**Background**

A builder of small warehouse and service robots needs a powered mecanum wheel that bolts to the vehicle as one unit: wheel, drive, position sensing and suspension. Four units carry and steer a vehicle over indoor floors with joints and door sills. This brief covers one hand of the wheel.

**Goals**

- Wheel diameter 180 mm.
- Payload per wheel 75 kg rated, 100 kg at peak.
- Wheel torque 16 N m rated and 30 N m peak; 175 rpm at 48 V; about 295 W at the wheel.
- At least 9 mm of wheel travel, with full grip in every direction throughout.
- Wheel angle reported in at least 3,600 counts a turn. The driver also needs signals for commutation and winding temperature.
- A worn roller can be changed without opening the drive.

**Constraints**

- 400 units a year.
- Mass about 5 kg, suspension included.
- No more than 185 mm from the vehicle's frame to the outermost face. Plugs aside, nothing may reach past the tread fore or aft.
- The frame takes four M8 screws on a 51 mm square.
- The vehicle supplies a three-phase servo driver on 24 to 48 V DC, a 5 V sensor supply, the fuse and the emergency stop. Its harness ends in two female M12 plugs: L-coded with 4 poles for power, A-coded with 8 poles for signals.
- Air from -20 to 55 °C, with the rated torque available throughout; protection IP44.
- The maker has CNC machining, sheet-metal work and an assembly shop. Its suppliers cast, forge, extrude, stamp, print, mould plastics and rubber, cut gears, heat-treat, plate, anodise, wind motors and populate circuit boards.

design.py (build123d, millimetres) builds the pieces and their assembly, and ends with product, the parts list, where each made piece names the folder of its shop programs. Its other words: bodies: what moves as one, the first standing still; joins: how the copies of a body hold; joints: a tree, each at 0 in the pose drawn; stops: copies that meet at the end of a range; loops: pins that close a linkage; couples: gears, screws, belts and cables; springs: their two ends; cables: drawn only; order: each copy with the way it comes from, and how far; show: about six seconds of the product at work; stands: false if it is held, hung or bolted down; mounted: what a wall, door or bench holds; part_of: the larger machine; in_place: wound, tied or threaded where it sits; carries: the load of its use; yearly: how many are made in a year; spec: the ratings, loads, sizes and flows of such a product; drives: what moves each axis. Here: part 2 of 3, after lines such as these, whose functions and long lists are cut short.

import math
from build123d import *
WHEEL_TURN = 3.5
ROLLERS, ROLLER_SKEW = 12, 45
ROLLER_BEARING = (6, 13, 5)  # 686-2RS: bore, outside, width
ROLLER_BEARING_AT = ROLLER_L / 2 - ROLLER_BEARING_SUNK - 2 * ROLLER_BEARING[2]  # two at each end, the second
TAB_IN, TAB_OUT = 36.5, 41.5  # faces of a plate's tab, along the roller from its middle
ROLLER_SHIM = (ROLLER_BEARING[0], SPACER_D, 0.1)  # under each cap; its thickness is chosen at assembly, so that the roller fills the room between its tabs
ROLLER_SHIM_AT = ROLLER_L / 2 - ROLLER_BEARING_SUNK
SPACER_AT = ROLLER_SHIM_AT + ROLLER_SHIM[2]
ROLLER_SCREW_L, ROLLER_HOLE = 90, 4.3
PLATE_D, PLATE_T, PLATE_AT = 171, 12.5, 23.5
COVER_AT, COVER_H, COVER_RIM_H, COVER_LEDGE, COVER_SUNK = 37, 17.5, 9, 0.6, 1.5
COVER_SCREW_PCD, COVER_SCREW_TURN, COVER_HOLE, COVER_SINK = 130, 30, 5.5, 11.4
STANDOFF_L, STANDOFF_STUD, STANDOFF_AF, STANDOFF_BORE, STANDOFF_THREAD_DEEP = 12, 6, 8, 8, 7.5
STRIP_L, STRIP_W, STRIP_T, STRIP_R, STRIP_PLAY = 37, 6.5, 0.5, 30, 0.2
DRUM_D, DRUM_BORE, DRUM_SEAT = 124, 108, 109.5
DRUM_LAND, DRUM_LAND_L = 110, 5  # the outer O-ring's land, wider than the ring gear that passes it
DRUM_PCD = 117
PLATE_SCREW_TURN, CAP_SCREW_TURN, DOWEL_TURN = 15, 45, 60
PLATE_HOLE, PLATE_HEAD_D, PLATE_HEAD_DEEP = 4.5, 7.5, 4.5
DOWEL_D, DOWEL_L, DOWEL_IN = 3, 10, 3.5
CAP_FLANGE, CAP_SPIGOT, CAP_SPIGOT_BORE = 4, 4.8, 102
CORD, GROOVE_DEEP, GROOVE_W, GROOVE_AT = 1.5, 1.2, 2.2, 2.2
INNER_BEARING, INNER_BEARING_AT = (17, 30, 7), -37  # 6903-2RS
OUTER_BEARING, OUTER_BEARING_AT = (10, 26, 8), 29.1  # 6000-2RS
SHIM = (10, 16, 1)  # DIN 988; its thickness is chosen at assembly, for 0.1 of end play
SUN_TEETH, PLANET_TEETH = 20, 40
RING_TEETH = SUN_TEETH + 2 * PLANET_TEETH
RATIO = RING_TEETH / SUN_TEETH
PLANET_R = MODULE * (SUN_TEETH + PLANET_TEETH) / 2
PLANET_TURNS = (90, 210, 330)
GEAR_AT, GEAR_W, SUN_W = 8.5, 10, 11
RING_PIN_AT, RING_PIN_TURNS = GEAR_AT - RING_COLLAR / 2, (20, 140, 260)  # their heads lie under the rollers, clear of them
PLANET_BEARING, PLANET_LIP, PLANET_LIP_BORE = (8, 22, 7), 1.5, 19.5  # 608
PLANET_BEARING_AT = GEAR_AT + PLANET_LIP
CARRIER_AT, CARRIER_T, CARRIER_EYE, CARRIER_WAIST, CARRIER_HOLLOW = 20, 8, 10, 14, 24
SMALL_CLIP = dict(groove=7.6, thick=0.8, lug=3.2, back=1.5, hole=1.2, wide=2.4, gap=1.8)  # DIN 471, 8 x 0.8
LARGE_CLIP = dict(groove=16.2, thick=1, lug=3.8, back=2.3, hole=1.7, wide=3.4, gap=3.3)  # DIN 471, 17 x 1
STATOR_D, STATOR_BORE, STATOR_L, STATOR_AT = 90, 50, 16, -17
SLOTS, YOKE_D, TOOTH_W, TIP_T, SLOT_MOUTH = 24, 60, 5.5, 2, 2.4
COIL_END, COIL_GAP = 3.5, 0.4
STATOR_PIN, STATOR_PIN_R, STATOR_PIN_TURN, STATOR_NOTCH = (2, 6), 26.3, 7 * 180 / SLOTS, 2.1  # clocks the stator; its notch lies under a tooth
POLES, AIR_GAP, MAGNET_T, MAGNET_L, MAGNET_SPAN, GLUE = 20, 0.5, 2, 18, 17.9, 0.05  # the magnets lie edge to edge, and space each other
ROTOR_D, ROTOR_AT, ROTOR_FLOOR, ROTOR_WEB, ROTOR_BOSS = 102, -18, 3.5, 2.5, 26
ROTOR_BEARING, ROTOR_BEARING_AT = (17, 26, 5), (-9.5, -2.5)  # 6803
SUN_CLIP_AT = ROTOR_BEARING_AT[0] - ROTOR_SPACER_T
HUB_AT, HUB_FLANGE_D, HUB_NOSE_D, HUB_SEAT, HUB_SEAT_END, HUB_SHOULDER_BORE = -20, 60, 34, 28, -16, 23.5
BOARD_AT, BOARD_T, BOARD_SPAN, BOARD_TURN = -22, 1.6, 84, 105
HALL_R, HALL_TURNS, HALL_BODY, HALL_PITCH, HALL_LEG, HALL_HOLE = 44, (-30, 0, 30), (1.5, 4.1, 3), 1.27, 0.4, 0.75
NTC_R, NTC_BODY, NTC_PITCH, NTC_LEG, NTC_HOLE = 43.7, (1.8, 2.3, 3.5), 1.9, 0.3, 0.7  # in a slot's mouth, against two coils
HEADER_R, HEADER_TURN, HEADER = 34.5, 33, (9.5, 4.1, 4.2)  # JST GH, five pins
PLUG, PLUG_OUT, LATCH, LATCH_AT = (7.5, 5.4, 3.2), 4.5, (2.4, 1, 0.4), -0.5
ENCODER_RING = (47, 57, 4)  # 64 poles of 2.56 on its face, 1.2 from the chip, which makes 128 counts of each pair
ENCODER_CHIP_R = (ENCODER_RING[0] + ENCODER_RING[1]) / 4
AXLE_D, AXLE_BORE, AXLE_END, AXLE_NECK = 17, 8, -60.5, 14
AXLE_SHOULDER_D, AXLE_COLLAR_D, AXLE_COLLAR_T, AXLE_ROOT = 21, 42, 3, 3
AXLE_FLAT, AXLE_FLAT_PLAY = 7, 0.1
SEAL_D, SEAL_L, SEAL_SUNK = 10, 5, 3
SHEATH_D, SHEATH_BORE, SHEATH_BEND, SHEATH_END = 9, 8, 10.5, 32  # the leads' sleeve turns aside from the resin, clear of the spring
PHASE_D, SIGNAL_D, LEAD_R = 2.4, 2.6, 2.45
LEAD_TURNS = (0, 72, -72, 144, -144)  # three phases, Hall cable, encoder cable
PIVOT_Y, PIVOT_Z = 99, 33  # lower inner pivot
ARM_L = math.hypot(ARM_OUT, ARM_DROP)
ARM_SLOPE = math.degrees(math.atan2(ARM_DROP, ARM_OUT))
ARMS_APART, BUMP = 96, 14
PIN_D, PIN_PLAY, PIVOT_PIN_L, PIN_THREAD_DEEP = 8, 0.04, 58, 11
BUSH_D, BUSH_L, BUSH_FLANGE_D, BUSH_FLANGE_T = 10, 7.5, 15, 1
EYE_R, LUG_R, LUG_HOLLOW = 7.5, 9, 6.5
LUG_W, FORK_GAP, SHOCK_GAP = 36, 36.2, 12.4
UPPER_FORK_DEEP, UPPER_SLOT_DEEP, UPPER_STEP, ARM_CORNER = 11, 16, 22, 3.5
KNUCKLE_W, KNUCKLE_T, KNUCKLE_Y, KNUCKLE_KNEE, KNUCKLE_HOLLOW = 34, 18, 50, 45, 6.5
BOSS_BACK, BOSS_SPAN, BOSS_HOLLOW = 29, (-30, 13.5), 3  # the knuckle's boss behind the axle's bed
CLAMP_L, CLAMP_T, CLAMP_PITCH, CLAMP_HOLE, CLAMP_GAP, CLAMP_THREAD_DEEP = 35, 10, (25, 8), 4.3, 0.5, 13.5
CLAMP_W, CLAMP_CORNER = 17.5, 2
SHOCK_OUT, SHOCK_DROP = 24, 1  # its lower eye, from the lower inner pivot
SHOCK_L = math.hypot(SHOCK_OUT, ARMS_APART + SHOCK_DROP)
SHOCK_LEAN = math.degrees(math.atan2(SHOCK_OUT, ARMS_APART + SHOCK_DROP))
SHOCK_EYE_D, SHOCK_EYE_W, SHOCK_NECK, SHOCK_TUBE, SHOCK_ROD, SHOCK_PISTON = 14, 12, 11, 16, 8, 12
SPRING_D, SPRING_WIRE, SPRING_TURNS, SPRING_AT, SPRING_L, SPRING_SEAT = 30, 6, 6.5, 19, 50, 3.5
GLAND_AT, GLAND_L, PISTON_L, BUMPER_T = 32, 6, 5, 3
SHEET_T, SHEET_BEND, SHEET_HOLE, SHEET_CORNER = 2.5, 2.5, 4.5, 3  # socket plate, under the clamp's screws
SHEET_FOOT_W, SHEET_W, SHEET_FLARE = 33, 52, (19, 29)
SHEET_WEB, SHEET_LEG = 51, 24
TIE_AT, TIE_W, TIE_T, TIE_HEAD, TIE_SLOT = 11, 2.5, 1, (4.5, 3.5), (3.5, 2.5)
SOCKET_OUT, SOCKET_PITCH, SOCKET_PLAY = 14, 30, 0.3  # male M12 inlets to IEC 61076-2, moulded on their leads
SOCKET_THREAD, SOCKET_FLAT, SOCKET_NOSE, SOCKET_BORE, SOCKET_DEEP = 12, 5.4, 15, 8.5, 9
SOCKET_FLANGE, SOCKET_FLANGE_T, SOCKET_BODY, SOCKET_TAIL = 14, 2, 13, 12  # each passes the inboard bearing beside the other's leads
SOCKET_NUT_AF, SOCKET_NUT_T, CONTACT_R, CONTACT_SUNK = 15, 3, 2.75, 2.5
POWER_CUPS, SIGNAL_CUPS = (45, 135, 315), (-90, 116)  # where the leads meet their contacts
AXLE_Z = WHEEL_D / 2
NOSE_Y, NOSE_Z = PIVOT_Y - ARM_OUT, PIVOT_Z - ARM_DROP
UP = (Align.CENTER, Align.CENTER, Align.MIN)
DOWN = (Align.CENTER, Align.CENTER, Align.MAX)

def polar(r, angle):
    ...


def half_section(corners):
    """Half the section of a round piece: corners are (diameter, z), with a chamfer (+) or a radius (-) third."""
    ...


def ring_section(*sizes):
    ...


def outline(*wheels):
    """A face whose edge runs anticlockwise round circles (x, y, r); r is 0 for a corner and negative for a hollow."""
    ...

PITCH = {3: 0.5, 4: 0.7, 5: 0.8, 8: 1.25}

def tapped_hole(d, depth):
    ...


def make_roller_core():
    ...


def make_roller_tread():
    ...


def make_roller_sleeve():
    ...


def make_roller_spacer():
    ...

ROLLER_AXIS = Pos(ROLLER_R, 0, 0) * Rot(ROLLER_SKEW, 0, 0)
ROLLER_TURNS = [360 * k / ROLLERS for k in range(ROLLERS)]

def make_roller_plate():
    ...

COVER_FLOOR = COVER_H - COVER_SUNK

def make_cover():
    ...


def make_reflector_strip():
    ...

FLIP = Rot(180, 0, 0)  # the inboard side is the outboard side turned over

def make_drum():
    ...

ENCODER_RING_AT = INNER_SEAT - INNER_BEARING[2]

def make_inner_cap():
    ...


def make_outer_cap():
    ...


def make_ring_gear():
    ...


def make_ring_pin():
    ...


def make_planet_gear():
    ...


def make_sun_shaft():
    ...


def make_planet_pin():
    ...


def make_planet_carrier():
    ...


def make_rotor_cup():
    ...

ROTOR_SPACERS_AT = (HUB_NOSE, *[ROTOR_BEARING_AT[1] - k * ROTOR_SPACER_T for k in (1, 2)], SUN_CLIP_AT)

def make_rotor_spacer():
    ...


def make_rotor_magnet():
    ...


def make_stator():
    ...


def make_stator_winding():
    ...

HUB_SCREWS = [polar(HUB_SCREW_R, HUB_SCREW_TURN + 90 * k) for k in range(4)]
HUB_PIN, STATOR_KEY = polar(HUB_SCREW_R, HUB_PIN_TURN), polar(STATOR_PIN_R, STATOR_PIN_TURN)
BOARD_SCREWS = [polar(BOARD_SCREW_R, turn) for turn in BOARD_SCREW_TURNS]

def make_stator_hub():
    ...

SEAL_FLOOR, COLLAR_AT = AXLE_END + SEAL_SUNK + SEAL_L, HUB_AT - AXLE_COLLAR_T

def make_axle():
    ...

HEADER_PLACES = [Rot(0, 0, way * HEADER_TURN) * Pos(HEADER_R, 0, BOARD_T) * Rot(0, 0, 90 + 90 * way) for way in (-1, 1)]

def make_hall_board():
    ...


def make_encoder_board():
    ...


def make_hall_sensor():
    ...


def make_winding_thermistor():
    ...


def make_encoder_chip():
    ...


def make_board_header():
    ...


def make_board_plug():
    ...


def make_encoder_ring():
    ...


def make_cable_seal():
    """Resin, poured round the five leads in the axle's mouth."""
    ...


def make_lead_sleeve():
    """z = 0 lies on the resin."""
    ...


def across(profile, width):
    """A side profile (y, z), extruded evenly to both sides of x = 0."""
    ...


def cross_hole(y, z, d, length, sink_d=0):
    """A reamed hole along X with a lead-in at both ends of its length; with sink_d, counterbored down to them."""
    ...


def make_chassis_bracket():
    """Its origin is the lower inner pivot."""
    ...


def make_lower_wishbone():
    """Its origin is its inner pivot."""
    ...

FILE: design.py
def upper_plan():
    """The upper wishbone from above, with its inner pivot on the X axis."""
    front, back, r = -ARM_L - EYE_R, EYE_R, ARM_CORNER
    right = [(FORK_GAP / 2 - r, UPPER_FORK_DEEP - ARM_L - r, -r), (FORK_GAP / 2, front, 0), (PIVOT_PIN_L / 2, front, 0),
             (PIVOT_PIN_L / 2 - 2 * r, -UPPER_STEP - 3 * r, 2 * r), (LUG_W / 2 + 2 * r, 2 * r - UPPER_STEP + r, -2 * r),
             (LUG_W / 2, back, 0), (SHOCK_GAP / 2, back, 0), (SHOCK_GAP / 2 - r, r - UPPER_SLOT_DEEP, -r)]
    return outline(*right, *[(-x, y, r) for x, y, r in reversed(right)])


def upper_profile():
    return outline((-ARM_L, 0, EYE_R), (0, 0, EYE_R))


def make_upper_wishbone():
    with BuildPart() as arm:
        across(upper_profile(), PIVOT_PIN_L)
        extrude(upper_plan(), 2 * EYE_R, both=True, mode=Mode.INTERSECT)
        cross_hole(0, 0, BUSH_D, LUG_W)
        cross_hole(-ARM_L, 0, PIN_D, PIVOT_PIN_L)
    return arm.part


KNUCKLE_EYES = [(NOSE_Y - KNUCKLE_Y, NOSE_Z - AXLE_Z + rise) for rise in (0, ARMS_APART)]
CLAMP_FLOOR = CLAMP_GAP - AXLE_FLAT
CLAMP_SCREWS = [(along * CLAMP_PITCH[0] / 2, side * CLAMP_PITCH[1] / 2) for along in (1, -1) for side in (along, -along)]


def knuckle_profile():
    (low, high), face, r = KNUCKLE_EYES, KNUCKLE_T / 2, KNUCKLE_HOLLOW
    return outline((r - face, -KNUCKLE_KNEE - r, r), (*low, EYE_R), (face + r, -KNUCKLE_KNEE, -r), (face + r, high[1] - EYE_R - r, -r),
                   (*high, EYE_R), (r - face, CLAMP_L / 2 + 1, r))


def knuckle_front():
    """The knuckle seen along the axle, in (x, z)."""
    (low, high), side, r = BOSS_SPAN, KNUCKLE_W / 2, BOSS_HOLLOW
    return outline((-side, -ARMS_APART, 0), (side, -ARMS_APART, 0), (side + r, low - r, -r), (BOSS_BACK, low, 0), (BOSS_BACK, high, 0),
                   (side + r, high + r, -r), (side, ARMS_APART, 0), (-side, ARMS_APART, 0))


def make_knuckle():
    """Its origin lies on the axle."""
    screw_hole = tapped_hole(4, CLAMP_THREAD_DEEP)
    with BuildPart() as knuckle:
        across(knuckle_profile(), 2 * BOSS_BACK)
        extrude(Plane.XZ * knuckle_front(), KNUCKLE_T, both=True, mode=Mode.INTERSECT)
        with Locations((CLAMP_FLOOR, 0, 0)):
            Box(KNUCKLE_W, 4 * KNUCKLE_T, CLAMP_L + CLAMP_GAP, align=(Align.MAX, Align.CENTER, Align.CENTER), mode=Mode.SUBTRACT)
        with BuildSketch(Plane.XZ):  # the axle's bed
            with Locations((-KNUCKLE_W / 2, 0)):
                SlotCenterToCenter(KNUCKLE_W, AXLE_D)
        extrude(amount=KNUCKLE_T, both=True, mode=Mode.SUBTRACT)
        for y, z in KNUCKLE_EYES:
            cross_hole(y, z, BUSH_D, KNUCKLE_W)
        with Locations(*[Pos(CLAMP_FLOOR, y, z) * Rot(0, -90, 0) for z, y in CLAMP_SCREWS]):
            add(screw_hole, mode=Mode.SUBTRACT)
    return knuckle.part


def make_axle_clamp():
    with BuildPart() as clamp:
        with BuildSketch():
            RectangleRounded(CLAMP_L, CLAMP_W, CLAMP_CORNER)
            with Locations(*CLAMP_SCREWS):
                Circle(CLAMP_HOLE / 2, mode=Mode.SUBTRACT)
        extrude(amount=CLAMP_T)
    return clamp.part


def pin_section(length):
    return [(0, -length / 2), (PIN_D - PIN_PLAY, -length / 2, 0.4), (PIN_D - PIN_PLAY, length / 2, 0.4), (0, length / 2)]


def tapped_pin(length):
    screw_hole = tapped_hole(5, PIN_THREAD_DEEP)
    with BuildPart() as pin:
        revolve(half_section(pin_section(length)), Axis.Z)
        with Locations(Pos(0, 0, length / 2), FLIP * Pos(0, 0, length / 2)):
            add(screw_hole, mode=Mode.SUBTRACT)
    return pin.part


def make_pivot_pin():
    return tapped_pin(PIVOT_PIN_L)


def make_shock_pin():
    return tapped_pin(LUG_W)


SHEET_AT = -AXLE_END - SEAL_SUNK + SHEATH_BEND - SHEATH_D / 2  # the web's inboard face, on which the leads' sleeve lies
SHEET_FOOT = SHEET_AT - KNUCKLE_Y + CLAMP_W / 2
TIE_SLOTS = [(-TIE_AT, side * (SHEATH_D + TIE_SLOT[1]) / 2) for side in (1, -1)]


def sheet_plan(foot, head):
    """The socket plate's outline between those two x: narrow at the clamp, wide at the sockets."""
    near, far = SHEET_FLARE
    side = [(foot, SHEET_FOOT_W / 2), (-near, SHEET_FOOT_W / 2), (-far, SHEET_W / 2), (head, SHEET_W / 2)]
    with BuildSketch() as plan:
        Polygon(*side, *[(x, -y) for x, y in reversed(side)], align=None)
    return plan.sketch


def socket_section(play=0):
    """A socket's thread, with the flat that keeps it from turning."""
    with BuildSketch() as section:
        Circle((SOCKET_THREAD + play) / 2)
        with Locations((0, SOCKET_FLAT + play / 2)):
            Rectangle(SOCKET_THREAD, SOCKET_THREAD, align=(Align.CENTER, Align.MIN), mode=Mode.SUBTRACT)
    return section.sketch


SOCKET_SPOTS = [Pos(-SHEET_WEB, SOCKET_OUT, side * SOCKET_PITCH / 2) * Rot(0, -90, 0) for side in (1, -1)]


def make_socket_plate():
    """Its foot lies on the clamp at x = 0, and the leads lie on its web at y = 0."""
    t, socket_hole = SHEET_T, socket_section(SOCKET_PLAY)
    with BuildPart() as plate:
        with BuildSketch() as zed:
            Polygon((0, -SHEET_FOOT), (0, 0), (-SHEET_WEB, 0), (-SHEET_WEB, SHEET_LEG), (-SHEET_WEB - t, SHEET_LEG), (-SHEET_WEB - t, -t),
                    (-t, -t), (-t, -SHEET_FOOT), align=None)
            for inner, outer in (((-t, -t), (0, 0)), ((-SHEET_WEB, 0), (-SHEET_WEB - t, -t))):
                fillet(zed.vertices().sort_by_distance(inner)[0], SHEET_BEND)
                fillet(zed.vertices().sort_by_distance(outer)[0], SHEET_BEND + t)
        extrude(amount=SHEET_W / 2, both=True)
        extrude(Plane.XZ * sheet_plan(0, -SHEET_WEB - t), SHEET_W, both=True, mode=Mode.INTERSECT)
        tips = plate.edges().filter_by(Axis.X).group_by(Axis.Y)
        fillet(tips[0] + tips[-1], SHEET_CORNER)
        with Locations(*[Pos(0, KNUCKLE_Y - SHEET_AT + y, z) * Rot(0, 90, 0) for z, y in CLAMP_SCREWS]):
            Hole(SHEET_HOLE / 2, 2 * t)
        with BuildSketch(Plane.XZ):
            with Locations(*TIE_SLOTS):
                RectangleRounded(*TIE_SLOT, 0.5)
        extrude(amount=t, mode=Mode.SUBTRACT)
        for spot in SOCKET_SPOTS:
            extrude(spot * socket_hole, t, mode=Mode.SUBTRACT)
    return plate.part


def make_cable_tie():
    """Round the leads' sleeve and through the plate's web; its origin is the sleeve's middle."""
    r, under = SHEATH_D / 2, -SHEATH_D / 2 - SHEET_T
    with BuildPart() as tie:
        with BuildSketch():
            for grow, mode in ((TIE_T, Mode.ADD), (0, Mode.SUBTRACT)):
                add(outline((0, 0, r + grow), (-r, under, grow), (r, under, grow)), mode=mode)
        extrude(amount=TIE_W / 2, both=True)
        with Locations((0, under, 0)):
            Box(TIE_HEAD[0], TIE_HEAD[1], TIE_HEAD[0], align=(Align.CENTER, Align.MAX, Align.CENTER))
    return tie.part


# ---------------------------------------------------------------- the bought shock absorber: z = 0 is its lower eye
BUMP_EYE = (Rot(-BUMP, 0, 0) * Pos(0, -SHOCK_OUT, -SHOCK_DROP)).position
SHOCK_STROKE = SHOCK_L - math.hypot(BUMP_EYE.Y, ARMS_APART - BUMP_EYE.Z)
SPRING_BORE = SPRING_D - 2 * SPRING_WIRE
SPRING_END = SPRING_AT + SPRING_L
BUMPER_AT = GLAND_AT - SHOCK_STROKE - BUMPER_T


def shock_eye(z):
    with Locations(Pos(0, 0, z) * Rot(0, 90, 0)):
        Cylinder(SHOCK_EYE_D / 2, SHOCK_EYE_W)
        Hole(PIN_D / 2)


def make_shock_rod():
    seat, piston = SPRING_AT - SPRING_SEAT, GLAND_AT + GLAND_L
    with BuildPart() as rod:
        revolve(half_section([(0, 0), (SHOCK_NECK, 0), (SHOCK_NECK, seat), (SPRING_D, seat, 1.5), (SPRING_D, SPRING_AT), (SHOCK_TUBE, SPRING_AT),
                              (SHOCK_TUBE, BUMPER_AT), (SHOCK_ROD, BUMPER_AT), (SHOCK_ROD, piston), (SHOCK_PISTON, piston),
                              (SHOCK_PISTON, piston + PISTON_L), (0, piston + PISTON_L)]), Axis.Z)
        shock_eye(0)
    return rod.part


def make_shock_body():
    seat, piston = SPRING_END + SPRING_SEAT, GLAND_AT + GLAND_L
    with BuildPart() as body:
        revolve(half_section([(SHOCK_ROD + 0.06, GLAND_AT), (SHOCK_TUBE, GLAND_AT, 1), (SHOCK_TUBE, SPRING_END), (SPRING_D, SPRING_END), (SPRING_D, seat, 1),
                              (SHOCK_TUBE, seat), (SHOCK_TUBE, seat + 4, 1), (SHOCK_NECK, seat + 4), (SHOCK_NECK, SHOCK_L), (0, SHOCK_L), (0, SPRING_END),
                              (SHOCK_PISTON + 0.06, SPRING_END), (SHOCK_PISTON + 0.06, piston), (SHOCK_ROD + 0.06, piston)]), Axis.Z)
        shock_eye(SHOCK_L)
    return body.part


def make_shock_bumper():
    with BuildPart() as bumper:
        revolve(ring_section(SHOCK_ROD, SHOCK_TUBE - 2, BUMPER_T, 0.5), Axis.Z)
    return bumper.part


def make_shock_spring():
    with BuildPart() as spring:
        with BuildLine():
            path = Helix(SPRING_L / SPRING_TURNS, SPRING_L, (SPRING_D - SPRING_WIRE) / 2)
        with BuildSketch(Plane(path @ 0, z_dir=path % 0)):
            Circle(SPRING_WIRE / 2)
        sweep(is_frenet=True)
        Box(2 * SPRING_D, 2 * SPRING_D, SPRING_L, align=UP, mode=Mode.INTERSECT)  # ground ends
    return spring.part


# ---------------------------------------------------------------- standard parts
def screw(head, d, length, key, socket_top, socket_deep):
    """head: the corners from the shank's top round to the axis."""
    tip = 0.75 * PITCH[d]
    with BuildPart() as body:
        revolve(half_section([(0, -length), (d, -length, tip), *head]), Axis.Z)
        with BuildSketch(Plane.XY.offset(socket_top)):
            if key:
                RegularPolygon(key / 2, 6, major_radius=False)
            else:
                Rectangle(d, 1)
                Rectangle(1, d)
        extrude(amount=-socket_deep, mode=Mode.SUBTRACT)
    return body.part


def make_cap_screw(d, length):
    head, key = {3: (5.5, 2.5), 4: (7, 3)}[d]
    return screw([(d, 0), (head, 0), (head, d, d / 10), (0, d)], d, length, key, d, 0.55 * d)


def make_button_screw(d, length):
    head, high, key = {3: (5.7, 1.65, 2), 5: (9.5, 2.75, 3)}[d]
    return screw([(d, 0), (head, 0), (head, 0.15 * high), (0.7 * head, high, -high), (0, high)], d, length, key, high, 0.6 * high)


def make_pan_screw(d, length):
    head, high = 9.5, 3.7
    return screw([(d, 0), (head, 0), (head, high, -2), (0, high)], d, length, 0, high, 0.7 * high)


COUNTERSUNK_HEAD = 11.2


def make_countersunk_screw(d, length):
    return screw([(d, (d - COUNTERSUNK_HEAD) / 2), (COUNTERSUNK_HEAD, 0), (0, 0)], d, length, 3, 0, 2.3)


def make_lock_nut():
    d, flats, hexagon, high = 4, 7, 3.2, 5
    with BuildPart() as nut:
        with BuildSketch():
            RegularPolygon(flats / 2, 6, major_radius=False)
        extrude(amount=high)
        revolve(half_section([(d, 0), (flats, 0), (flats + 1.6, 0.6), (flats + 1.6, hexagon - 0.6), (flats - 0.4, hexagon),
                              (flats - 0.4, high, -0.6), (d, high)]), Axis.Z, mode=Mode.INTERSECT)
    return nut.part


def make_washer(bore, outside, thick):
    with BuildPart() as washer:
        Cylinder(outside / 2, thick, align=UP)
        Hole(bore / 2)
    return washer.part


def make_dowel(d, length):
    with BuildPart() as dowel:
        revolve(ring_section(0, d, length, d / 10), Axis.Z)
    return dowel.part


def bearing_edge(outside):
    return 0.3 if outside > 16 else 0.15


def make_inner_ring(bore, outside, width):
    rim, edge = bore + 0.32 * (outside - bore), bearing_edge(outside)
    with BuildPart() as ring:
        revolve(half_section([(bore, 0, edge), (rim, 0), (rim, width), (bore, width, edge)]), Axis.Z)
    return ring.part


def make_outer_ring(bore, outside, width):
    """With its balls and seals."""
    inside, lip, edge = bore + 0.32 * (outside - bore) + 0.1, outside - 0.32 * (outside - bore), bearing_edge(outside)
    with BuildPart() as ring:
        revolve(half_section([(inside, 0.3), (lip, 0.3), (lip, 0), (outside, 0, edge), (outside, width, edge), (lip, width), (lip, width - 0.3),
                              (inside, width - 0.3)]), Axis.Z)
    return ring.part


def make_circlip(groove, thick, lug, back, hole, wide, gap):
    inner, middle = groove / 2, (gap + wide) / 2
    with BuildPart() as clip:
        with BuildSketch():
            with Locations((0, 0.2 * back)):
                Circle(inner + 0.8 * back)
            with Locations((-middle, -0.6 * inner), (middle, -0.6 * inner)):
                Rectangle(wide, inner + lug, align=(Align.CENTER, Align.MAX))
            Circle(inner + lug, mode=Mode.INTERSECT)
            Circle(inner, mode=Mode.SUBTRACT)
            Rectangle(gap, inner + 2 * lug, align=(Align.CENTER, Align.MAX), mode=Mode.SUBTRACT)
            with Locations(*[(side * middle, -math.sqrt((inner + lug - hole) ** 2 - middle**2)) for side in (1, -1)]):
                Circle(hole / 2, mode=Mode.SUBTRACT)
        extrude(amount=thick)
    return clip.part


def make_o_ring(bore):
    """As it lies in its groove, squeezed by that bore of the drum."""
    with BuildPart() as ring:
        Torus((bore - GROOVE_DEEP) / 2, CORD / 2)
    return ring.part


def make_bush():
    end = BUSH_FLANGE_T - BUSH_L
    with BuildPart() as bush:
        revolve(half_section([(PIN_D, end), (BUSH_D, end, 0.5), (BUSH_D, 0), (BUSH_FLANGE_D, 0), (BUSH_FLANGE_D, BUSH_FLANGE_T, -0.2),
                              (PIN_D, BUSH_FLANGE_T, 0.3)]), Axis.Z)
    return bush.part


def make_standoff():
    with BuildPart() as standoff:
        with BuildSketch():
            RegularPolygon(STANDOFF_AF / 2, 6, major_radius=False)
        extrude(amount=STANDOFF_L)
        Cylinder(5 / 2, STANDOFF_STUD, align=DOWN)
        with Locations((0, 0, STANDOFF_L)):
            Hole(5 / 2, STANDOFF_BORE)
    return standoff.part


def socket_key(mode):
    with Locations((0, SOCKET_BORE / 2, -SOCKET_FLANGE_T)):
        Box(0.8, 1.2, SOCKET_NOSE, align=UP, mode=mode)


def make_socket_shell():
    """z = 0 bears on the back of the panel."""
    with BuildPart() as shell:
        revolve(half_section([(SOCKET_BORE, -SOCKET_FLANGE_T), (SOCKET_FLANGE, -SOCKET_FLANGE_T, 0.3), (SOCKET_FLANGE, 0), (SOCKET_THREAD, 0),
                              (SOCKET_THREAD, SOCKET_NOSE, 0.6), (SOCKET_BORE, SOCKET_NOSE, 0.3)]), Axis.Z)
        with Locations((0, SOCKET_FLAT, 0)):
            Box(SOCKET_THREAD, SOCKET_THREAD, SOCKET_NOSE, align=(Align.CENTER, Align.MIN, Align.MIN), mode=Mode.SUBTRACT)
        socket_key(Mode.ADD)
    return shell.part


def make_socket_insert(spots, pin, cups, lead_d):
    """Moulded through the shell, round the contacts and the ends of the leads."""
    floor = SOCKET_NOSE - SOCKET_DEEP
    with BuildPart() as insert:
        revolve(half_section([(0, -SOCKET_TAIL), (SOCKET_BODY, -SOCKET_TAIL, -2), (SOCKET_BODY, -SOCKET_FLANGE_T), (SOCKET_BORE, -SOCKET_FLANGE_T),
                              (SOCKET_BORE, floor), (0, floor)]), Axis.Z)
        socket_key(Mode.SUBTRACT)
        with Locations(*[(*spot, -SOCKET_TAIL / 2) for spot in spots]):
            Cylinder(pin / 2, SOCKET_NOSE, align=UP, mode=Mode.SUBTRACT)
        with Locations(*[(*polar(CONTACT_R, cup), -SOCKET_TAIL / 2) for cup in cups]):
            Cylinder(lead_d / 2, SOCKET_TAIL, align=DOWN, mode=Mode.SUBTRACT)
    return insert.part


def make_socket_contacts(spots, pin):
    with BuildPart() as contacts:
        with Locations(*[(*spot, -SOCKET_TAIL / 2) for spot in spots]):
            Cylinder(pin / 2, SOCKET_TAIL / 2 + SOCKET_NOSE - CONTACT_SUNK, align=UP)
    return contacts.part


def make_socket_nut():
    with BuildPart() as nut:
        with BuildSketch(Plane.XY.offset(SHEET_T)):
            RegularPolygon(SOCKET_NUT_AF / 2, 6, major_radius=False)
            Circle(SOCKET_THREAD / 2 + 0.04, mode=Mode.SUBTRACT)
        extrude(amount=SOCKET_NUT_T)
    return nut.part


POWER_CONTACTS = [polar(CONTACT_R, 135 + 90 * k) for k in range(4)], 1.5
SIGNAL_CONTACTS = [*[polar(CONTACT_R, 116 + 360 * k / 7) for k in range(7)], (0, 0)], 0.8

# ---------------------------------------------------------------- places
HUB = Pos(0, 0, AXLE_Z) * Rot(90, 0, 0)
WHEEL = HUB * Rot(0, 0, WHEEL_TURN)
ROTOR = HUB * Rot(0, 0, -RATIO * WHEEL_TURN)
SIDES = [WHEEL * Pos(0, 0, PLATE_AT), WHEEL * FLIP * Pos(0, 0, PLATE_AT)]
ROLLER_PLACES = [WHEEL * Rot(0, 0, turn) * ROLLER_AXIS for turn in ROLLER_TURNS]
ROLLER_ENDS = [place * end for place in ROLLER_PLACES for end in (Pos(), FLIP)]
ROLLER_SEATS = [end * Pos(0, 0, ROLLER_BEARING_AT + k * ROLLER_BEARING[2]) for end in ROLLER_ENDS for k in (0, 1)]
PLANET_PLACES = [HUB * Pos(*polar(PLANET_R, turn)) for turn in PLANET_TURNS]
PLANET_SPINS = [turn + 180 + ((turn + RATIO * WHEEL_TURN) * SUN_TEETH + 180) / PLANET_TEETH for turn in PLANET_TURNS]
COVER_SCREWS = [WHEEL * Rot(0, 0, COVER_SCREW_TURN + 90 * k) * Pos(COVER_SCREW_PCD / 2, 0) for k in range(4)]
BOARDS = [HUB * Rot(0, 0, side * BOARD_TURN) * Pos(0, 0, BOARD_AT) * FLIP for side in (1, -1)]
HEADERS = [board * header for board, header in zip(BOARDS, HEADER_PLACES)]
BRACKET = Pos(0, PIVOT_Y, PIVOT_Z)
KNUCKLE = Pos(0, KNUCKLE_Y, AXLE_Z)
CLAMP = KNUCKLE * Pos(-AXLE_FLAT, 0, 0) * Rot(0, -90, 0)
SHOCK = BRACKET * Pos(0, -SHOCK_OUT, -SHOCK_DROP) * Rot(-SHOCK_LEAN, 0, 0)
PIVOTS = [Pos(0, y, z + rise) for y, z in ((PIVOT_Y, PIVOT_Z), (NOSE_Y, NOSE_Z)) for rise in (0, ARMS_APART)]  # inner low, high; outer low, high
SOCKET_PLATE = Pos(-AXLE_FLAT - CLAMP_T, SHEET_AT, AXLE_Z)
SOCKETS = [SOCKET_PLATE * spot for spot in SOCKET_SPOTS]
WASHER_T = 1


def ends(pivot, length):
    """Both ends of a length along a pivot, each with its Z pointing out."""
    return [pivot * Rot(0, side * 90, 0) * Pos(0, 0, length / 2) for side in (1, -1)]


def on_circle(side, turn, z):
    return [side * Rot(0, 0, turn + 60 * k) * Pos(DRUM_PCD / 2, 0, z) for k in range(6)]


PIN_ENDS = [end for pivot in PIVOTS for end in ends(pivot, PIVOT_PIN_L)] + ends(SHOCK, LUG_W)

if __name__ == "__main__":
    tread, core, sleeve = make_roller_tread(), make_roller_core(), make_roller_sleeve()
    spacer, roller_shim, ring_pin = make_roller_spacer(), make_washer(*ROLLER_SHIM), make_ring_pin()
    roller_inner, roller_outer = make_inner_ring(*ROLLER_BEARING), make_outer_ring(*ROLLER_BEARING)
    roller_screw, lock_nut = make_cap_screw(4, ROLLER_SCREW_L), make_lock_nut()
    plate, plate_screw, cap_screw, dowel = make_roller_plate(), make_cap_screw(4, 16), make_cap_screw(3, 10), make_dowel(DOWEL_D, DOWEL_L)
    standoff, cover_screw, strip = make_standoff(), make_countersunk_screw(5, 12), make_reflector_strip()
    planet, planet_pin, planet_clip = make_planet_gear(), make_planet_pin(), make_circlip(**SMALL_CLIP)
    planet_inner, planet_outer = make_inner_ring(*PLANET_BEARING), make_outer_ring(*PLANET_BEARING)
    rotor_inner, rotor_outer = make_inner_ring(*ROTOR_BEARING), make_outer_ring(*ROTOR_BEARING)
    magnet, rotor_spacer = make_rotor_magnet(), make_rotor_spacer()
    hall_sensor, header, plug, board_screw = make_hall_sensor(), make_board_header(), make_board_plug(), make_button_screw(3, 6)
    bush, pivot_pin, washer = make_bush(), make_pivot_pin(), make_washer(5.3, 10, WASHER_T)
    pan_screw, button_screw, clamp_screw = make_pan_screw(5, 10), make_button_screw(5, 10), make_cap_screw(4, 25)
    socket_shell, socket_nut = make_socket_shell(), make_socket_nut()

    assembly = Compound(children=[
        BRACKET * make_chassis_bracket(),  # Chassis bracket-1
        BRACKET * make_lower_wishbone(),  # Lower wishbone-1
        PIVOTS[1] * Rot(ARM_SLOPE, 0, 0) * make_upper_wishbone(),  # Upper wishbone-1
        KNUCKLE * make_knuckle(),  # Knuckle-1
        *[end * bush for pivot, width in zip(PIVOTS, (LUG_W, LUG_W, KNUCKLE_W, KNUCKLE_W)) for end in ends(pivot, width)],  # Pivot bush
        *[pivot * Rot(0, 90, 0) * pivot_pin for pivot in PIVOTS],  # Pivot pin
        SHOCK * Rot(0, 90, 0) * make_shock_pin(),  # Shock pin-1
        *[end * washer for end in PIN_ENDS],  # Pin washer
        *[end * Pos(0, 0, WASHER_T) * pan_screw for end in PIN_ENDS[:4]],  # Bracket pin screw
        *[end * Pos(0, 0, WASHER_T) * button_screw for end in PIN_ENDS[4:]],  # Wishbone pin screw
        SHOCK * make_shock_body(),  # Shock body-1
        SHOCK * make_shock_rod(),  # Shock rod-1
        SHOCK * Pos(0, 0, BUMPER_AT) * make_shock_bumper(),  # Shock bumper-1
        SHOCK * Pos(0, 0, SPRING_AT) * make_shock_spring(),  # Shock spring-1
        CLAMP * make_axle_clamp(),  # Axle clamp-1
        *[CLAMP * Pos(*spot, CLAMP_T + SHEET_T) * clamp_screw for spot in CLAMP_SCREWS],  # Clamp screw
        SOCKET_PLATE * make_socket_plate(),  # Socket plate-1
        SOCKETS[0] * socket_shell,  # Power socket-1
        SOCKETS[0] * make_socket_insert(*POWER_CONTACTS, POWER_CUPS, PHASE_D),  # Power socket insert-1
        SOCKETS[0] * make_socket_contacts(*POWER_CONTACTS),  # Power socket contacts-1
        SOCKETS[0] * socket_nut,  # Power socket nut-1
        SOCKETS[1] * socket_shell,  # Signal socket-1
        SOCKETS[1] * make_socket_insert(*SIGNAL_CONTACTS, SIGNAL_CUPS, SIGNAL_D),  # Signal socket insert-1
        SOCKETS[1] * make_socket_contacts(*SIGNAL_CONTACTS),  # Signal socket contacts-1
        SOCKETS[1] * socket_nut,  # Signal socket nut-1
        HUB * Pos(0, 0, AXLE_END + SEAL_SUNK) * make_lead_sleeve(),  # Lead sleeve-1
        SOCKET_PLATE * Pos(-TIE_AT, SHEATH_D / 2) * Rot(0, 90, 0) * make_cable_tie(),  # Cable tie-1

        HUB * make_axle(),  # Axle-1
        HUB * Pos(0, 0, AXLE_END + SEAL_SUNK) * make_cable_seal(),  # Cable seal-1
        HUB * make_stator_hub(),  # Stator hub-1
        HUB * Pos(*HUB_PIN, COLLAR_AT) * dowel,  # Drive pin-1
        *[HUB * Pos(*spot, COLLAR_AT) * FLIP * cap_screw for spot in HUB_SCREWS],  # Hub screw
        HUB * Pos(*STATOR_KEY, HUB_AT) * make_dowel(*STATOR_PIN),  # Stator pin-1
        HUB * Pos(0, 0, STATOR_AT) * make_stator(),  # Stator-1
        HUB * Pos(0, 0, STATOR_AT) * make_stator_winding(),  # Stator winding-1
        BOARDS[0] * make_hall_board(),  # Hall board-1
        BOARDS[1] * make_encoder_board(),  # Encoder board-1
        *[HUB * Rot(0, 0, BOARD_TURN + turn) * Pos(HALL_R, 0, STATOR_AT) * hall_sensor for turn in HALL_TURNS],  # Hall sensor
        HUB * Rot(0, 0, -BOARD_TURN) * Pos(NTC_R, 0, STATOR_AT) * make_winding_thermistor(),  # Winding thermistor-1
        BOARDS[1] * Pos(ENCODER_CHIP_R, 0, BOARD_T) * make_encoder_chip(),  # Encoder chip-1
        *[place * header for place in HEADERS],  # Board socket
        *[place * plug for place in HEADERS],  # Board plug
        *[HUB * Pos(*spot, BOARD_AT - BOARD_T) * FLIP * board_screw for spot in BOARD_SCREWS],  # Board screw
        *[HUB * Pos(0, 0, z) * rotor_inner for z in ROTOR_BEARING_AT],  # Rotor bearing inner ring
        *[HUB * Pos(0, 0, z) * rotor_outer for z in ROTOR_BEARING_AT],  # Rotor bearing outer ring
        ROTOR * make_sun_shaft(),  # Sun shaft-1
        ROTOR * make_rotor_cup(),  # Rotor cup-1
        *[ROTOR * Rot(0, 0, 360 * k / POLES) * Pos(0, 0, ROTOR_AT) * magnet for k in range(POLES)],  # Rotor magnet
        *[ROTOR * Pos(0, 0, z) * rotor_spacer for z in ROTOR_SPACERS_AT],  # Rotor spacer
        ROTOR * Pos(0, 0, SUN_CLIP_AT - LARGE_CLIP["thick"]) * make_circlip(**LARGE_CLIP),  # Sun circlip-1
        HUB * Pos(0, 0, CARRIER_AT) * make_planet_carrier(),  # Planet carrier-1
        *[place * Pos(0, 0, PLANET_BEARING_AT) * planet_pin for place in PLANET_PLACES],  # Planet pin
        *[place * Pos(0, 0, PLANET_BEARING_AT) * planet_inner for place in PLANET_PLACES],  # Planet bearing inner ring
        *[place * Pos(0, 0, PLANET_BEARING_AT) * planet_outer for place in PLANET_PLACES],  # Planet bearing outer ring
        *[place * Pos(0, 0, PLANET_BEARING_AT - SMALL_CLIP["thick"]) * planet_clip for place in PLANET_PLACES],  # Planet circlip
        *[place * Pos(0, 0, GEAR_AT) * Rot(0, 0, spin) * planet for place, spin in zip(PLANET_PLACES, PLANET_SPINS)],  # Planet gear
        HUB * Pos(0, 0, CARRIER_AT + CARRIER_T) * make_washer(*SHIM),  # Shim-1

        HUB * Pos(0, 0, INNER_BEARING_AT) * make_inner_ring(*INNER_BEARING),  # Inboard bearing inner ring-1
        HUB * Pos(0, 0, INNER_BEARING_AT) * make_outer_ring(*INNER_BEARING),  # Inboard bearing outer ring-1
        HUB * Pos(0, 0, OUTER_BEARING_AT) * make_inner_ring(*OUTER_BEARING),  # Outboard bearing inner ring-1
        HUB * Pos(0, 0, OUTER_BEARING_AT) * make_outer_ring(*OUTER_BEARING),  # Outboard bearing outer ring-1
        WHEEL * make_drum(),  # Drum-1
        WHEEL * Pos(0, 0, GEAR_AT) * make_ring_gear(),  # Ring gear-1
        *[WHEEL * Rot(0, 0, turn) * Pos(DRUM_D / 2, 0, RING_PIN_AT) * Rot(0, 90, 0) * ring_pin for turn in RING_PIN_TURNS],  # Ring pin

        *[side * Pos(*polar(DRUM_PCD / 2, DOWEL_TURN), -DOWEL_IN) * dowel for side in SIDES],  # Drum dowel
        SIDES[0] * make_outer_cap(),  # Outer cap-1
        SIDES[1] * make_inner_cap(),  # Inner cap-1
        SIDES[0] * Pos(0, 0, -GROOVE_AT) * make_o_ring(DRUM_LAND),  # Outer O-ring-1
        SIDES[1] * Pos(0, 0, -GROOVE_AT) * make_o_ring(DRUM_BORE),  # Inner O-ring-1
        SIDES[1] * Pos(0, 0, ENCODER_RING_AT - ENCODER_RING[2]) * make_encoder_ring(),  # Encoder ring-1
        *[place * cap_screw for side in SIDES for place in on_circle(side, CAP_SCREW_TURN, CAP_FLANGE)],  # Cap screw
        *[side * plate for side in SIDES],  # Roller plate
        *[place * plate_screw for side in SIDES for place in on_circle(side, PLATE_SCREW_TURN, PLATE_T - PLATE_HEAD_DEEP)],  # Plate screw

        *[place * tread for place in ROLLER_PLACES],  # Roller tread
        *[place * core for place in ROLLER_PLACES],  # Roller core
        *[place * sleeve for place in ROLLER_PLACES],  # Roller sleeve
        *[seat * roller_inner for seat in ROLLER_SEATS],  # Roller bearing inner ring
        *[seat * roller_outer for seat in ROLLER_SEATS],  # Roller bearing outer ring
        *[end * Pos(0, 0, ROLLER_SHIM_AT) * roller_shim for end in ROLLER_ENDS],  # Roller shim
        *[end * Pos(0, 0, SPACER_AT) * spacer for end in ROLLER_ENDS],  # Roller spacer
        *[place * FLIP * Pos(0, 0, TAB_OUT) * roller_screw for place in ROLLER_PLACES],  # Roller screw
        *[place * Pos(0, 0, TAB_OUT) * lock_nut for place in ROLLER_PLACES],  # Roller nut

        *[place * Pos(0, 0, PLATE_AT + PLATE_T) * standoff for place in COVER_SCREWS],  # Cover standoff
        WHEEL * Pos(0, 0, COVER_AT) * make_cover(),  # Cover-1
        *[place * Pos(0, 0, COVER_AT + COVER_H - (COVER_SINK - COUNTERSUNK_HEAD) / 2) * cover_screw for place in COVER_SCREWS],  # Cover screw
        *[WHEEL * Rot(0, 0, 120 * k) * Pos(STRIP_R, 0, COVER_AT + COVER_FLOOR - STRIP_T) * strip for k in range(3)],  # Reflector strip
    ])


# ---------------------------------------------------------------- the product
def xyz(place, x=0, y=0, z=0):
    return [round(v, 3) for v in (place * Pos(x, y, z)).position]


def way(place, x=0, y=0, z=1):
    return [round(v, 5) for v in ((place * Pos(x, y, z)).position - place.position).normalized()]


def copies(name, *numbers):
    return [f"{name}-{n}" for n in numbers]


def first(name, count):
    return copies(name, *range(1, count + 1))


def made(folder, material, finish):
    return {"folder": folder, "material": material, "finish": finish}


def bought(name, material, finish, grams, **more):
    return {"bought": name, "material": material, "finish": finish, "grams": grams, **more}


def thread(male, d, pitch, start, end):
    return {"male": male, "d": d, "pitch": pitch, "from": [0, 0, start], "to": [0, 0, end]}


def put(names, side=None, travel=30):
    names = [names] if isinstance(names, str) else names
    return {"put": names, "from": side, "travel": travel} if side else {"put": names}


def bearing(name, n=1):
    return [f"{name} bearing inner ring-{n}", f"{name} bearing outer ring-{n}"]


def hinge(name, on, moves, place, axis, **more):
    return {"name": name, "type": "hinge", "on": on, "moves": moves, "at": xyz(place), "axis": axis, **more}


OUTBOARD, INBOARD, RIGHT, LEFT, ABOVE, BELOW = [0, -1, 0], [0, 1, 0], [1, 0, 0], [-1, 0, 0], [0, 0, 1], [0, 0, -1]
ALUMINIUM, BLACK, BLACK_ZINC = "aluminium 6061-T6", "#34363a anodised aluminium", "#2e3032 zinc steel"
STATOR = f"wound stator {STATOR_D} x {STATOR_L}, {SLOTS} slots, three phases for {POLES} poles, 48 V, 7.5 A, 3.4 N m"
COIL_OVER = "coil-over shock absorber, 100 mm between eyes, spring 205 N/mm, preload 1200 N"
POWER_SOCKET = "circular connector M12 L, 4 pins, male, panel, rear mount, moulded on its leads, 63 V, 16 A"
SIGNAL_SOCKET = "circular connector M12 A, 8 pins, male, panel, rear mount, moulded on its leads, 30 V, 2 A"
BOARD_CONNECTOR = "JST GH connector, 5 pins, side entry, with plug, 50 V, 1 A"
SOCKET_NAMES = ("Power socket", "Signal socket")


def socket_pieces(name, kind, contact_grams):
    return {name: bought(kind, "brass, nickel plated", "nickel", 8.5, threads=[thread(True, SOCKET_THREAD, 1, SHEET_T - 0.5, SOCKET_NOSE)]),
            f"{name} insert": bought(kind, "pa66", "black plastic", 2),
            f"{name} contacts": bought(kind, "brass, gold plated", "gold", contact_grams),
            f"{name} nut": bought(kind, "brass, nickel plated", "nickel", 2, threads=[thread(False, SOCKET_THREAD, 1, SHEET_T, SHEET_T + SOCKET_NUT_T)])}


def socket_set(name):
    return [f"{name}{part}-1" for part in ("", " insert", " contacts", " nut")]


def pin_set(pin, n):
    """The pin of the nth pivot, with its washers and screws."""
    screws = copies("Bracket pin screw", 2 * n - 1, 2 * n) if n < 3 else copies("Wishbone pin screw", 2 * n - 5, 2 * n - 4)
    return [pin, *copies("Pin washer", 2 * n - 1, 2 * n), *screws]


def pin_steps(pin, n):
    return [put(name, side, travel) for name, side, travel in zip(pin_set(pin, n), (RIGHT, RIGHT, LEFT, RIGHT, LEFT), (70, 20, 20, 25, 25))]


def bush_steps(n):
    return [put(f"Pivot bush-{2 * n - 1}", RIGHT, 25), put(f"Pivot bush-{2 * n}", LEFT, 25)]


def roller_bearings(n):
    return range(4 * n - 3, 4 * n + 1)


def roller_steps(n, place):
    along, back, outward = way(place), way(place, z=-1), way(place, 1, 0, 0)
    return [
        {"group": f"roller {n}", "steps": [
            put(f"Roller core-{n}"), put(f"Roller tread-{n}", along, 70),  # the tread is moulded on the core
            *[put(bearing("Roller", k), along, 15) for k in roller_bearings(n)[:2]], put(f"Roller sleeve-{n}", back, 75),
            *[put(bearing("Roller", k), back, 20) for k in roller_bearings(n)[2:]],
            *[put(f"{name}-{k}", side, 10) for k, side in ((2 * n - 1, along), (2 * n, back)) for name in ("Roller shim", "Roller spacer")]]},
        put(f"@roller {n}", outward, 35), put(f"Roller screw-{n}", back, 95), put(f"Roller nut-{n}", along, 15)]


def fan(start, end):
    """Two arcs from the sleeve's end to a socket, both along -X."""
    start, end = Vector(*start), Vector(*end)
    run, side = start.X - end.X, Vector(0, end.Y - start.Y, end.Z - start.Z)
    slope = 2 * math.atan2(side.length, run)
    middle = Vector(-math.cos(slope), 0, 0) + math.sin(slope) * side.normalized()
    return [([round(v, 3) for v in point], [round(v, 5) for v in heading]) for point, heading in (((start + end) / 2, middle), (end, LEFT))]


def cable(d, finish, turn, socket, cup, inside):
    """From the points inside, through the axle's window and bore and the sleeve, to a socket's contact. All of it rides on the knuckle."""
    x, y = polar(LEAD_R, turn)
    side, bend, leg, resin = math.copysign(1, x), 8.2, BOARD_AT + 0.2, AXLE_END + SEAL_SUNK
    out = xyz(HUB, -SHEATH_END, y, resin - SHEATH_BEND - x)
    points = [*[(point, [-v for v in heading]) for point, heading in reversed(inside(y, leg))],
              (xyz(HUB, x + side * bend, y, leg), [-side, 0, 0]), (xyz(HUB, x, y, leg - bend), INBOARD), (xyz(HUB, x, y, resin), INBOARD),
              (xyz(HUB, -SHEATH_BEND, y, resin - SHEATH_BEND - x), LEFT), (out, LEFT),
              *fan(out, xyz(socket, *cup, -SOCKET_TAIL)), (xyz(socket, *cup, -SOCKET_TAIL / 2), LEFT)]
    return {"d": d, "finish": finish, "through": [["knuckle", *point] for point in points]}


def to_coil(turn):
    return lambda y, leg: [(xyz(HUB, AXLE_COLLAR_D / 2, y, leg), RIGHT),
                           (xyz(HUB, *polar((YOKE_D + STATOR_D) / 4, turn), STATOR_AT - COIL_END - PHASE_D / 2), way(HUB, *polar(1, 2 * turn), 0))]


def to_board(header):
    clear, bend = AXLE_COLLAR_D / 2 + 2, 9.5
    return lambda y, leg: [(xyz(HUB, -clear, y, leg), LEFT),
                           (xyz(HUB, -clear - bend, y + math.copysign(bend, y), leg - 2.7), way(HUB, 0, math.copysign(1, y), -0.2)),
                           (xyz(header, 0, -PLUG_OUT, HEADER[2] / 2), way(header, 0, 1, 0))]


ROLLER_NUMBERS, PLANET_NUMBERS = range(1, ROLLERS + 1), range(1, len(PLANET_TURNS) + 1)
LOWEST_ROLLER = 10

product = {
    "name": "Mecanum wheel hub drive module, 180 mm",
    "yearly": 400,
    "pieces": {
        "Chassis bracket": made("chassis_bracket", ALUMINIUM, BLACK),
        "Lower wishbone": made("lower_wishbone", ALUMINIUM, BLACK),
        "Upper wishbone": made("upper_wishbone", ALUMINIUM, BLACK),
        "Knuckle": made("knuckle", ALUMINIUM, BLACK),
        "Pivot pin": made("pivot_pin", "alloy steel 42CrMo4", "nickel"),  # quenched and tempered before it is ground
        "Shock pin": made("shock_pin", "alloy steel 42CrMo4", "nickel"),
        "Axle clamp": made("axle_clamp", "steel C45", "zinc steel"),
        "Socket plate": made("socket_plate", "mild steel S235", BLACK_ZINC),
        "Axle": made("axle", "alloy steel 42CrMo4", "zinc steel"),  # from quenched and tempered bar
        "Stator hub": made("stator_hub", ALUMINIUM, "aluminium"),
        "Hall board": made("hall_board", "FR4", "green"),
        "Encoder board": made("encoder_board", "FR4", "green"),
        "Sun shaft": made("sun_shaft", "case-hardening steel 16MnCr5", "steel"),
        "Rotor cup": made("rotor_cup", "mild steel S235", "zinc steel"),
        "Rotor spacer": made("rotor_spacer", "free-cutting steel 11SMnPb30", "steel"),
        "Planet carrier": made("planet_carrier", "alloy steel 42CrMo4", "steel"),
        "Planet pin": made("planet_pin", "alloy steel 42CrMo4", "steel"),
        "Planet gear": made("planet_gear", "case-hardening steel 16MnCr5", "steel"),
        "Ring gear": made("ring_gear", "alloy steel 42CrMo4", "steel"),
        "Ring pin": made("ring_pin", "stainless steel 303", "stainless steel"),
        "Drum": made("drum", ALUMINIUM, BLACK),
        "Outer cap": made("outer_cap", ALUMINIUM, BLACK),
        "Inner cap": made("inner_cap", ALUMINIUM, BLACK),
        "Roller plate": made("roller_plate", ALUMINIUM, BLACK),
        "Roller tread": made("roller_tread", "TPU", "#34383a rubber"),  # 86 Shore A, moulded on the blasted and primed core
        "Roller core": made("roller_core", ALUMINIUM, "aluminium"),
        "Roller sleeve": made("roller_sleeve", "alloy steel 42CrMo4", "steel"),  # from quenched and tempered bright bar, 42CrMo4+QT, 1000 MPa or more
        "Roller spacer": made("roller_spacer", "free-cutting steel 11SMnPb30", BLACK_ZINC),
        "Cover": made("cover", ALUMINIUM, BLACK),
        "Reflector strip": made("reflector_strip", "PET", "#2f45ee plastic"),  # self-adhesive prismatic reflective film

        # Every screw and standoff that has no lock nut is set with medium threadlocker.
        "Pivot bush": bought("flanged plain bush 8 x 10 x 7.5, flange 15, plastic", "filled pa6 with solid lubricant", "dark grey plastic", 0.45),  # drawn as pressed in
        "Pin washer": {"bought": "ISO7089 M5", "finish": "zinc steel"},
        "Bracket pin screw": {"bought": "ISO7045 M5x10", "finish": "zinc steel"},
        "Wishbone pin screw": {"bought": "ISO7380 M5x10", "finish": "#c9bf98 zinc steel"},
        "Clamp screw": {"bought": "ISO4762 M4x25", "finish": BLACK_ZINC},
        "Shock body": bought(COIL_OVER, "aluminium", "black paint", 30),
        "Shock rod": bought(COIL_OVER, "steel", "chrome", 52),
        "Shock bumper": bought(COIL_OVER, "rubber", "black rubber", 0.4),
        "Shock spring": bought(COIL_OVER, "spring steel", "black paint", 106),
        **socket_pieces("Power socket", POWER_SOCKET, 1.1),
        **socket_pieces("Signal socket", SIGNAL_SOCKET, 0.6),
        "Cable seal": bought("potting resin, two-part, soft", "polyurethane resin", "black rubber", 0.3),
        "Lead sleeve": bought("cable sleeving 8 x 0.5, soft polyurethane", "TPU", "black rubber", 0.6),
        "Cable tie": bought("nylon cable tie, 2.5 wide, drawn tight and cut off", "pa66", "black plastic", 0.2),
        "Drive pin": {"bought": "ISO2338 3x10"},
        "Stator pin": {"bought": "ISO2338 2x6"},
        "Hub screw": {"bought": "ISO4762 M3x10", "finish": BLACK_ZINC},
        "Drum dowel": {"bought": "ISO2338 3x10"},
        "Stator": bought(STATOR, "electrical steel", "steel", 370),
        "Stator winding": bought(STATOR, "copper", "copper", 190),
        "Rotor magnet": bought("arc magnet N42SH, R45.5 x 2 x 18, 17.9 degrees", "neodymium magnet", "nickel", 3.8),  # ten north in, ten south in, by turns
        "Hall sensor": bought("Hall latch sensor SS41F, TO-92S, 5 V", "epoxy", "black plastic", 0.1),  # the middle one faces the other way
        "Winding thermistor": bought("NTC thermistor 10k, B 3950, leaded bead, 200 C", "epoxy", "black plastic", 0.05),  # bedded in thermal paste
        "Encoder chip": bought("magnetic encoder chip, TSSOP20, for poles of 2.56 mm, 128 counts a pole pair, A and B outputs, 5 V", "epoxy", "black plastic", 0.08),
        "Board socket": bought(BOARD_CONNECTOR, "pa9t", "white plastic", 0.2),
        "Board plug": bought(BOARD_CONNECTOR, "pbt", "white plastic", 0.1),
        "Board screw": {"bought": "ISO7380 M3x6", "finish": "stainless steel"},  # A2, which leaves the encoder's field alone
        "Encoder ring": bought("encoder ring magnet 57 x 47 x 4, 64 poles on its face, bonded neodymium", "bonded neodymium magnet", "black paint", 19.5),
        # Every ball bearing is the kind with two rubber seals (2RS), greased for life.
        "Rotor bearing inner ring": {"bought": "BEARING 6803"},
        "Rotor bearing outer ring": {"bought": "BEARING 6803"},
        "Planet bearing inner ring": {"bought": "BEARING 608"},
        "Planet bearing outer ring": {"bought": "BEARING 608"},
        "Inboard bearing inner ring": {"bought": "BEARING 6903"},
        "Inboard bearing outer ring": {"bought": "BEARING 6903"},
        "Outboard bearing inner ring": {"bought": "BEARING 6000"},
        "Outboard bearing outer ring": {"bought": "BEARING 6000"},
        "Roller bearing inner ring": {"bought": "BEARING 686"},
        "Roller bearing outer ring": {"bought": "BEARING 686"},
        "Sun circlip": bought("shaft circlip DIN 471 17 x 1, groove 16.2 x 1.1", "spring steel", "blackened spring steel", 0.83),
        "Planet circlip": bought("shaft circlip DIN 471 8 x 0.8, groove 7.6 x 0.9", "spring steel", "blackened spring steel", 0.2),
        "Shim": bought("shim ring 10 x 16 x 1, steel, DIN 988", "steel strip, cold rolled", "steel", 0.96),
        "Roller shim": bought("shim ring 6 x 8 x 0.1, steel", "steel strip, cold rolled", "steel", 0.017),  # stocked from 0.05 to 0.4 thick, in steps of 0.05
        "Outer O-ring": {"bought": "ORING 107x1.5"},
        "Inner O-ring": {"bought": "ORING 105x1.5"},
        "Cap screw": {"bought": "ISO4762 M3x10", "finish": BLACK_ZINC},
        "Plate screw": {"bought": "ISO4762 M4x16", "finish": BLACK_ZINC},
        "Roller screw": {"bought": f"ISO4762 M4x{ROLLER_SCREW_L}", "finish": "stainless steel"},
        "Roller nut": {"bought": "ISO10511 M4", "finish": "#6c6f70 zinc steel"},
        "Cover standoff": bought("male-female hexagon standoff M5 x 12 + 6, 8 across flats, aluminium", "aluminium", "aluminium", 1.8,
                                 threads=[thread(True, 5, PITCH[5], 0, -STANDOFF_STUD), thread(False, 5, PITCH[5], STANDOFF_L, STANDOFF_L - STANDOFF_BORE)]),
        "Cover screw": {"bought": "ISO10642 M5x12", "finish": BLACK_ZINC},
    },
    "bodies": {
        "chassis": ["Chassis bracket-1"],
        "lower wishbone": ["Lower wishbone-1", *copies("Pivot bush", 1, 2), *pin_set("Pivot pin-3", 3), *pin_set("Shock pin-1", 5)],
        "upper wishbone": ["Upper wishbone-1", *copies("Pivot bush", 3, 4), *pin_set("Pivot pin-4", 4)],
        "shock body": ["Shock body-1"],
        "shock rod": ["Shock rod-1", "Shock bumper-1"],
        "knuckle": ["Knuckle-1", *copies("Pivot bush", 5, 6, 7, 8), "Axle clamp-1", *first("Clamp screw", 4), "Socket plate-1",
                    *socket_set("Power socket"), *socket_set("Signal socket"), "Lead sleeve-1", "Cable tie-1", "Axle-1", "Cable seal-1",
                    "Drive pin-1", *first("Hub screw", 4), "Stator hub-1", "Stator pin-1", "Stator-1", "Stator winding-1",
                    "Hall board-1", "Encoder board-1", *first("Hall sensor", 3), "Winding thermistor-1", "Encoder chip-1",
                    *first("Board socket", 2), *first("Board plug", 2), *first("Board screw", 4), *first("Rotor bearing outer ring", 2),
                    "Planet carrier-1", *first("Planet pin", 3), *first("Planet bearing inner ring", 3), *first("Planet circlip", 3), "Shim-1",
                    "Inboard bearing inner ring-1", "Outboard bearing inner ring-1"],
        "rotor": ["Sun shaft-1", "Rotor cup-1", *first("Rotor magnet", POLES), *first("Rotor spacer", 4), "Sun circlip-1",
                  *first("Rotor bearing inner ring", 2)],
        **{f"planet {n}": [f"Planet gear-{n}", f"Planet bearing outer ring-{n}"] for n in PLANET_NUMBERS},
        "wheel": ["Drum-1", "Ring gear-1", *first("Ring pin", 3), *first("Drum dowel", 2), "Outer cap-1", "Inner cap-1", "Outer O-ring-1", "Inner O-ring-1",
                  "Encoder ring-1", "Inboard bearing outer ring-1", "Outboard bearing outer ring-1", *first("Cap screw", 12), *first("Roller plate", 2),
                  *first("Plate screw", 12), *first("Roller sleeve", ROLLERS), *first("Roller shim", 2 * ROLLERS),
                  *first("Roller bearing inner ring", 4 * ROLLERS), *first("Roller spacer", 2 * ROLLERS), *first("Roller screw", ROLLERS),
                  *first("Roller nut", ROLLERS), *first("Cover standoff", 4), "Cover-1", *first("Cover screw", 4), *first("Reflector strip", 3)],
        **{f"roller {n}": [f"Roller tread-{n}", f"Roller core-{n}", *copies("Roller bearing outer ring", *roller_bearings(n))] for n in ROLLER_NUMBERS},
    },
    "joins": [
        *[[f"Pivot bush-{n + 1}", arm, "press"] for n, arm in enumerate(["Lower wishbone-1"] * 2 + ["Upper wishbone-1"] * 2 + ["Knuckle-1"] * 4)],
        ["Cable seal-1", "Axle-1", "glue"], ["Lead sleeve-1", "Cable seal-1", "glue"], ["Planet carrier-1", "Axle-1", "press"],
        ["Cable tie-1", "Lead sleeve-1", "tie"], ["Cable tie-1", "Socket plate-1", "tie"],
        ["Drive pin-1", "Stator hub-1", "press"], ["Stator pin-1", "Stator hub-1", "press"],
        ["Stator-1", "Stator hub-1", "glue"], ["Rotor cup-1", "Sun shaft-1", "press"], ["Ring gear-1", "Drum-1", "press"],
        *[[magnet, "Rotor cup-1", "glue"] for magnet in first("Rotor magnet", POLES)],
        *[[sensor, "Hall board-1", "solder"] for sensor in first("Hall sensor", 3)], ["Winding thermistor-1", "Encoder board-1", "solder"],
        ["Encoder chip-1", "Encoder board-1", "solder"],
        ["Board socket-1", "Hall board-1", "solder"], ["Board socket-2", "Encoder board-1", "solder"], ["Encoder ring-1", "Inner cap-1", "glue"],
        # Bearings in the caps, and the ring gear and its pins, also take retaining compound: it holds when hot, and seals
        *[[ring, "Stator hub-1", "glue"] for ring in first("Rotor bearing outer ring", 2)],
        *[[ring, "Sun shaft-1", "press"] for ring in first("Rotor bearing inner ring", 2)],
        *[[f"Planet pin-{n}", "Planet carrier-1", "press"] for n in PLANET_NUMBERS],
        *[[f"Planet bearing outer ring-{n}", f"Planet gear-{n}", "press"] for n in PLANET_NUMBERS],
        ["Inboard bearing outer ring-1", "Inner cap-1", "press"], ["Outboard bearing outer ring-1", "Outer cap-1", "press"],
        *[[pin, "Drum-1", "press"] for pin in first("Ring pin", 3) + first("Drum dowel", 2)],
        *[[f"Roller tread-{n}", f"Roller core-{n}", "overmould"] for n in ROLLER_NUMBERS],
        *[[f"Roller bearing outer ring-{k}", f"Roller core-{n}", "press"] for n in ROLLER_NUMBERS for k in roller_bearings(n)],
        *[[f"Roller spacer-{k}", f"Roller sleeve-{n}", "glue"] for n in ROLLER_NUMBERS for k in (2 * n - 1, 2 * n)],
        *[[strip, "Cover-1", "glue"] for strip in first("Reflector strip", 3)],
    ],
    "joints": [
        hinge("suspension", "chassis", "lower wishbone", PIVOTS[0], LEFT, range=[0, BUMP], holds_by="load"),
        hinge("upper wishbone", "chassis", "upper wishbone", PIVOTS[1], LEFT),
        hinge("knuckle", "lower wishbone", "knuckle", PIVOTS[2], LEFT),
        hinge("shock swing", "chassis", "shock body", PIVOTS[1], LEFT),
        {"name": "shock stroke", "type": "slide", "on": "shock body", "moves": "shock rod", "at": xyz(SHOCK), "axis": way(SHOCK),
         "range": [0, round(SHOCK_STROKE, 3)]},
        hinge("wheel", "knuckle", "wheel", HUB, OUTBOARD),
        hinge("rotor", "knuckle", "rotor", HUB, OUTBOARD),
        *[hinge(f"planet {n}", "knuckle", f"planet {n}", place * Pos(0, 0, GEAR_AT), OUTBOARD) for n, place in zip(PLANET_NUMBERS, PLANET_PLACES)],
        *[hinge(f"roller {n}", "wheel", f"roller {n}", place, way(place)) for n, place in zip(ROLLER_NUMBERS, ROLLER_PLACES)],
    ],
    "loops": [{"between": ["upper wishbone", "knuckle"], "at": xyz(PIVOTS[3]), "axis": LEFT},
              {"between": ["shock rod", "lower wishbone"], "at": xyz(SHOCK), "axis": LEFT}],
    "stops": [{"joint": "suspension", "at": 0, "between": ["Shock rod-1", "Shock body-1"]},
              {"joint": "suspension", "at": BUMP, "between": ["Shock bumper-1", "Shock body-1"]}],
    "couples": [*[{"follows": f"planet {n}", "drive": "wheel", "ratio": RING_TEETH / PLANET_TEETH, "between": [f"Planet gear-{n}", "Ring gear-1"]}
                  for n in PLANET_NUMBERS],
                {"follows": "rotor", "drive": "planet 1", "ratio": -PLANET_TEETH / SUN_TEETH, "between": ["Sun shaft-1", "Planet gear-1"]}],
    "springs": [{"copy": "Shock spring-1", "from": ["shock rod", xyz(SHOCK, z=SPRING_AT)], "to": ["shock body", xyz(SHOCK, z=SPRING_END)]}],
    "drives": [{"joint": "wheel", "by": ["Stator-1", "Rotor cup-1"], "rated": 16, "peak": 30, "speed": 175 * 6, "brake": False}],
    # Motor rail: 24 to 48 V from the vehicle's servo driver, 7.5 A rated and 15 A peak, by the power socket and three 1.5 mm2 leads to the winding.
    # Sensor rail: 5 V, 50 mA from the same driver, by the signal socket and one five-core cable to each board.
    # Hall board: three latches give U, V and W to the driver. Encoder board: A and B, 4096 counts a turn of the wheel, and T.
    # T is the thermistor's voltage: the driver cuts back its current as the winding passes 105 C, and stops at 120 C, before the plugs reach 105 C.
    # The two cables share the signal socket's pins for 5 V and ground. The power socket's fourth pin is free.
    # There is no brake. Fuse and stop button belong to the vehicle, and cut the driver's supply.
    "cables": [
        *[cable(PHASE_D, colour, turn, SOCKETS[0], polar(CONTACT_R, cup), to_coil(coil * 180 / SLOTS))
          for colour, turn, cup, coil in zip(("yellow plastic", "green plastic", "blue plastic"), LEAD_TURNS, POWER_CUPS, (1, 3, -1))],
        *[cable(SIGNAL_D, colour, turn, SOCKETS[1], polar(CONTACT_R, cup), to_board(header))
          for colour, turn, cup, header in zip(("black rubber", "grey plastic"), LEAD_TURNS[3:], SIGNAL_CUPS, HEADERS)],
    ],
    "order": [
        put("Axle-1"),
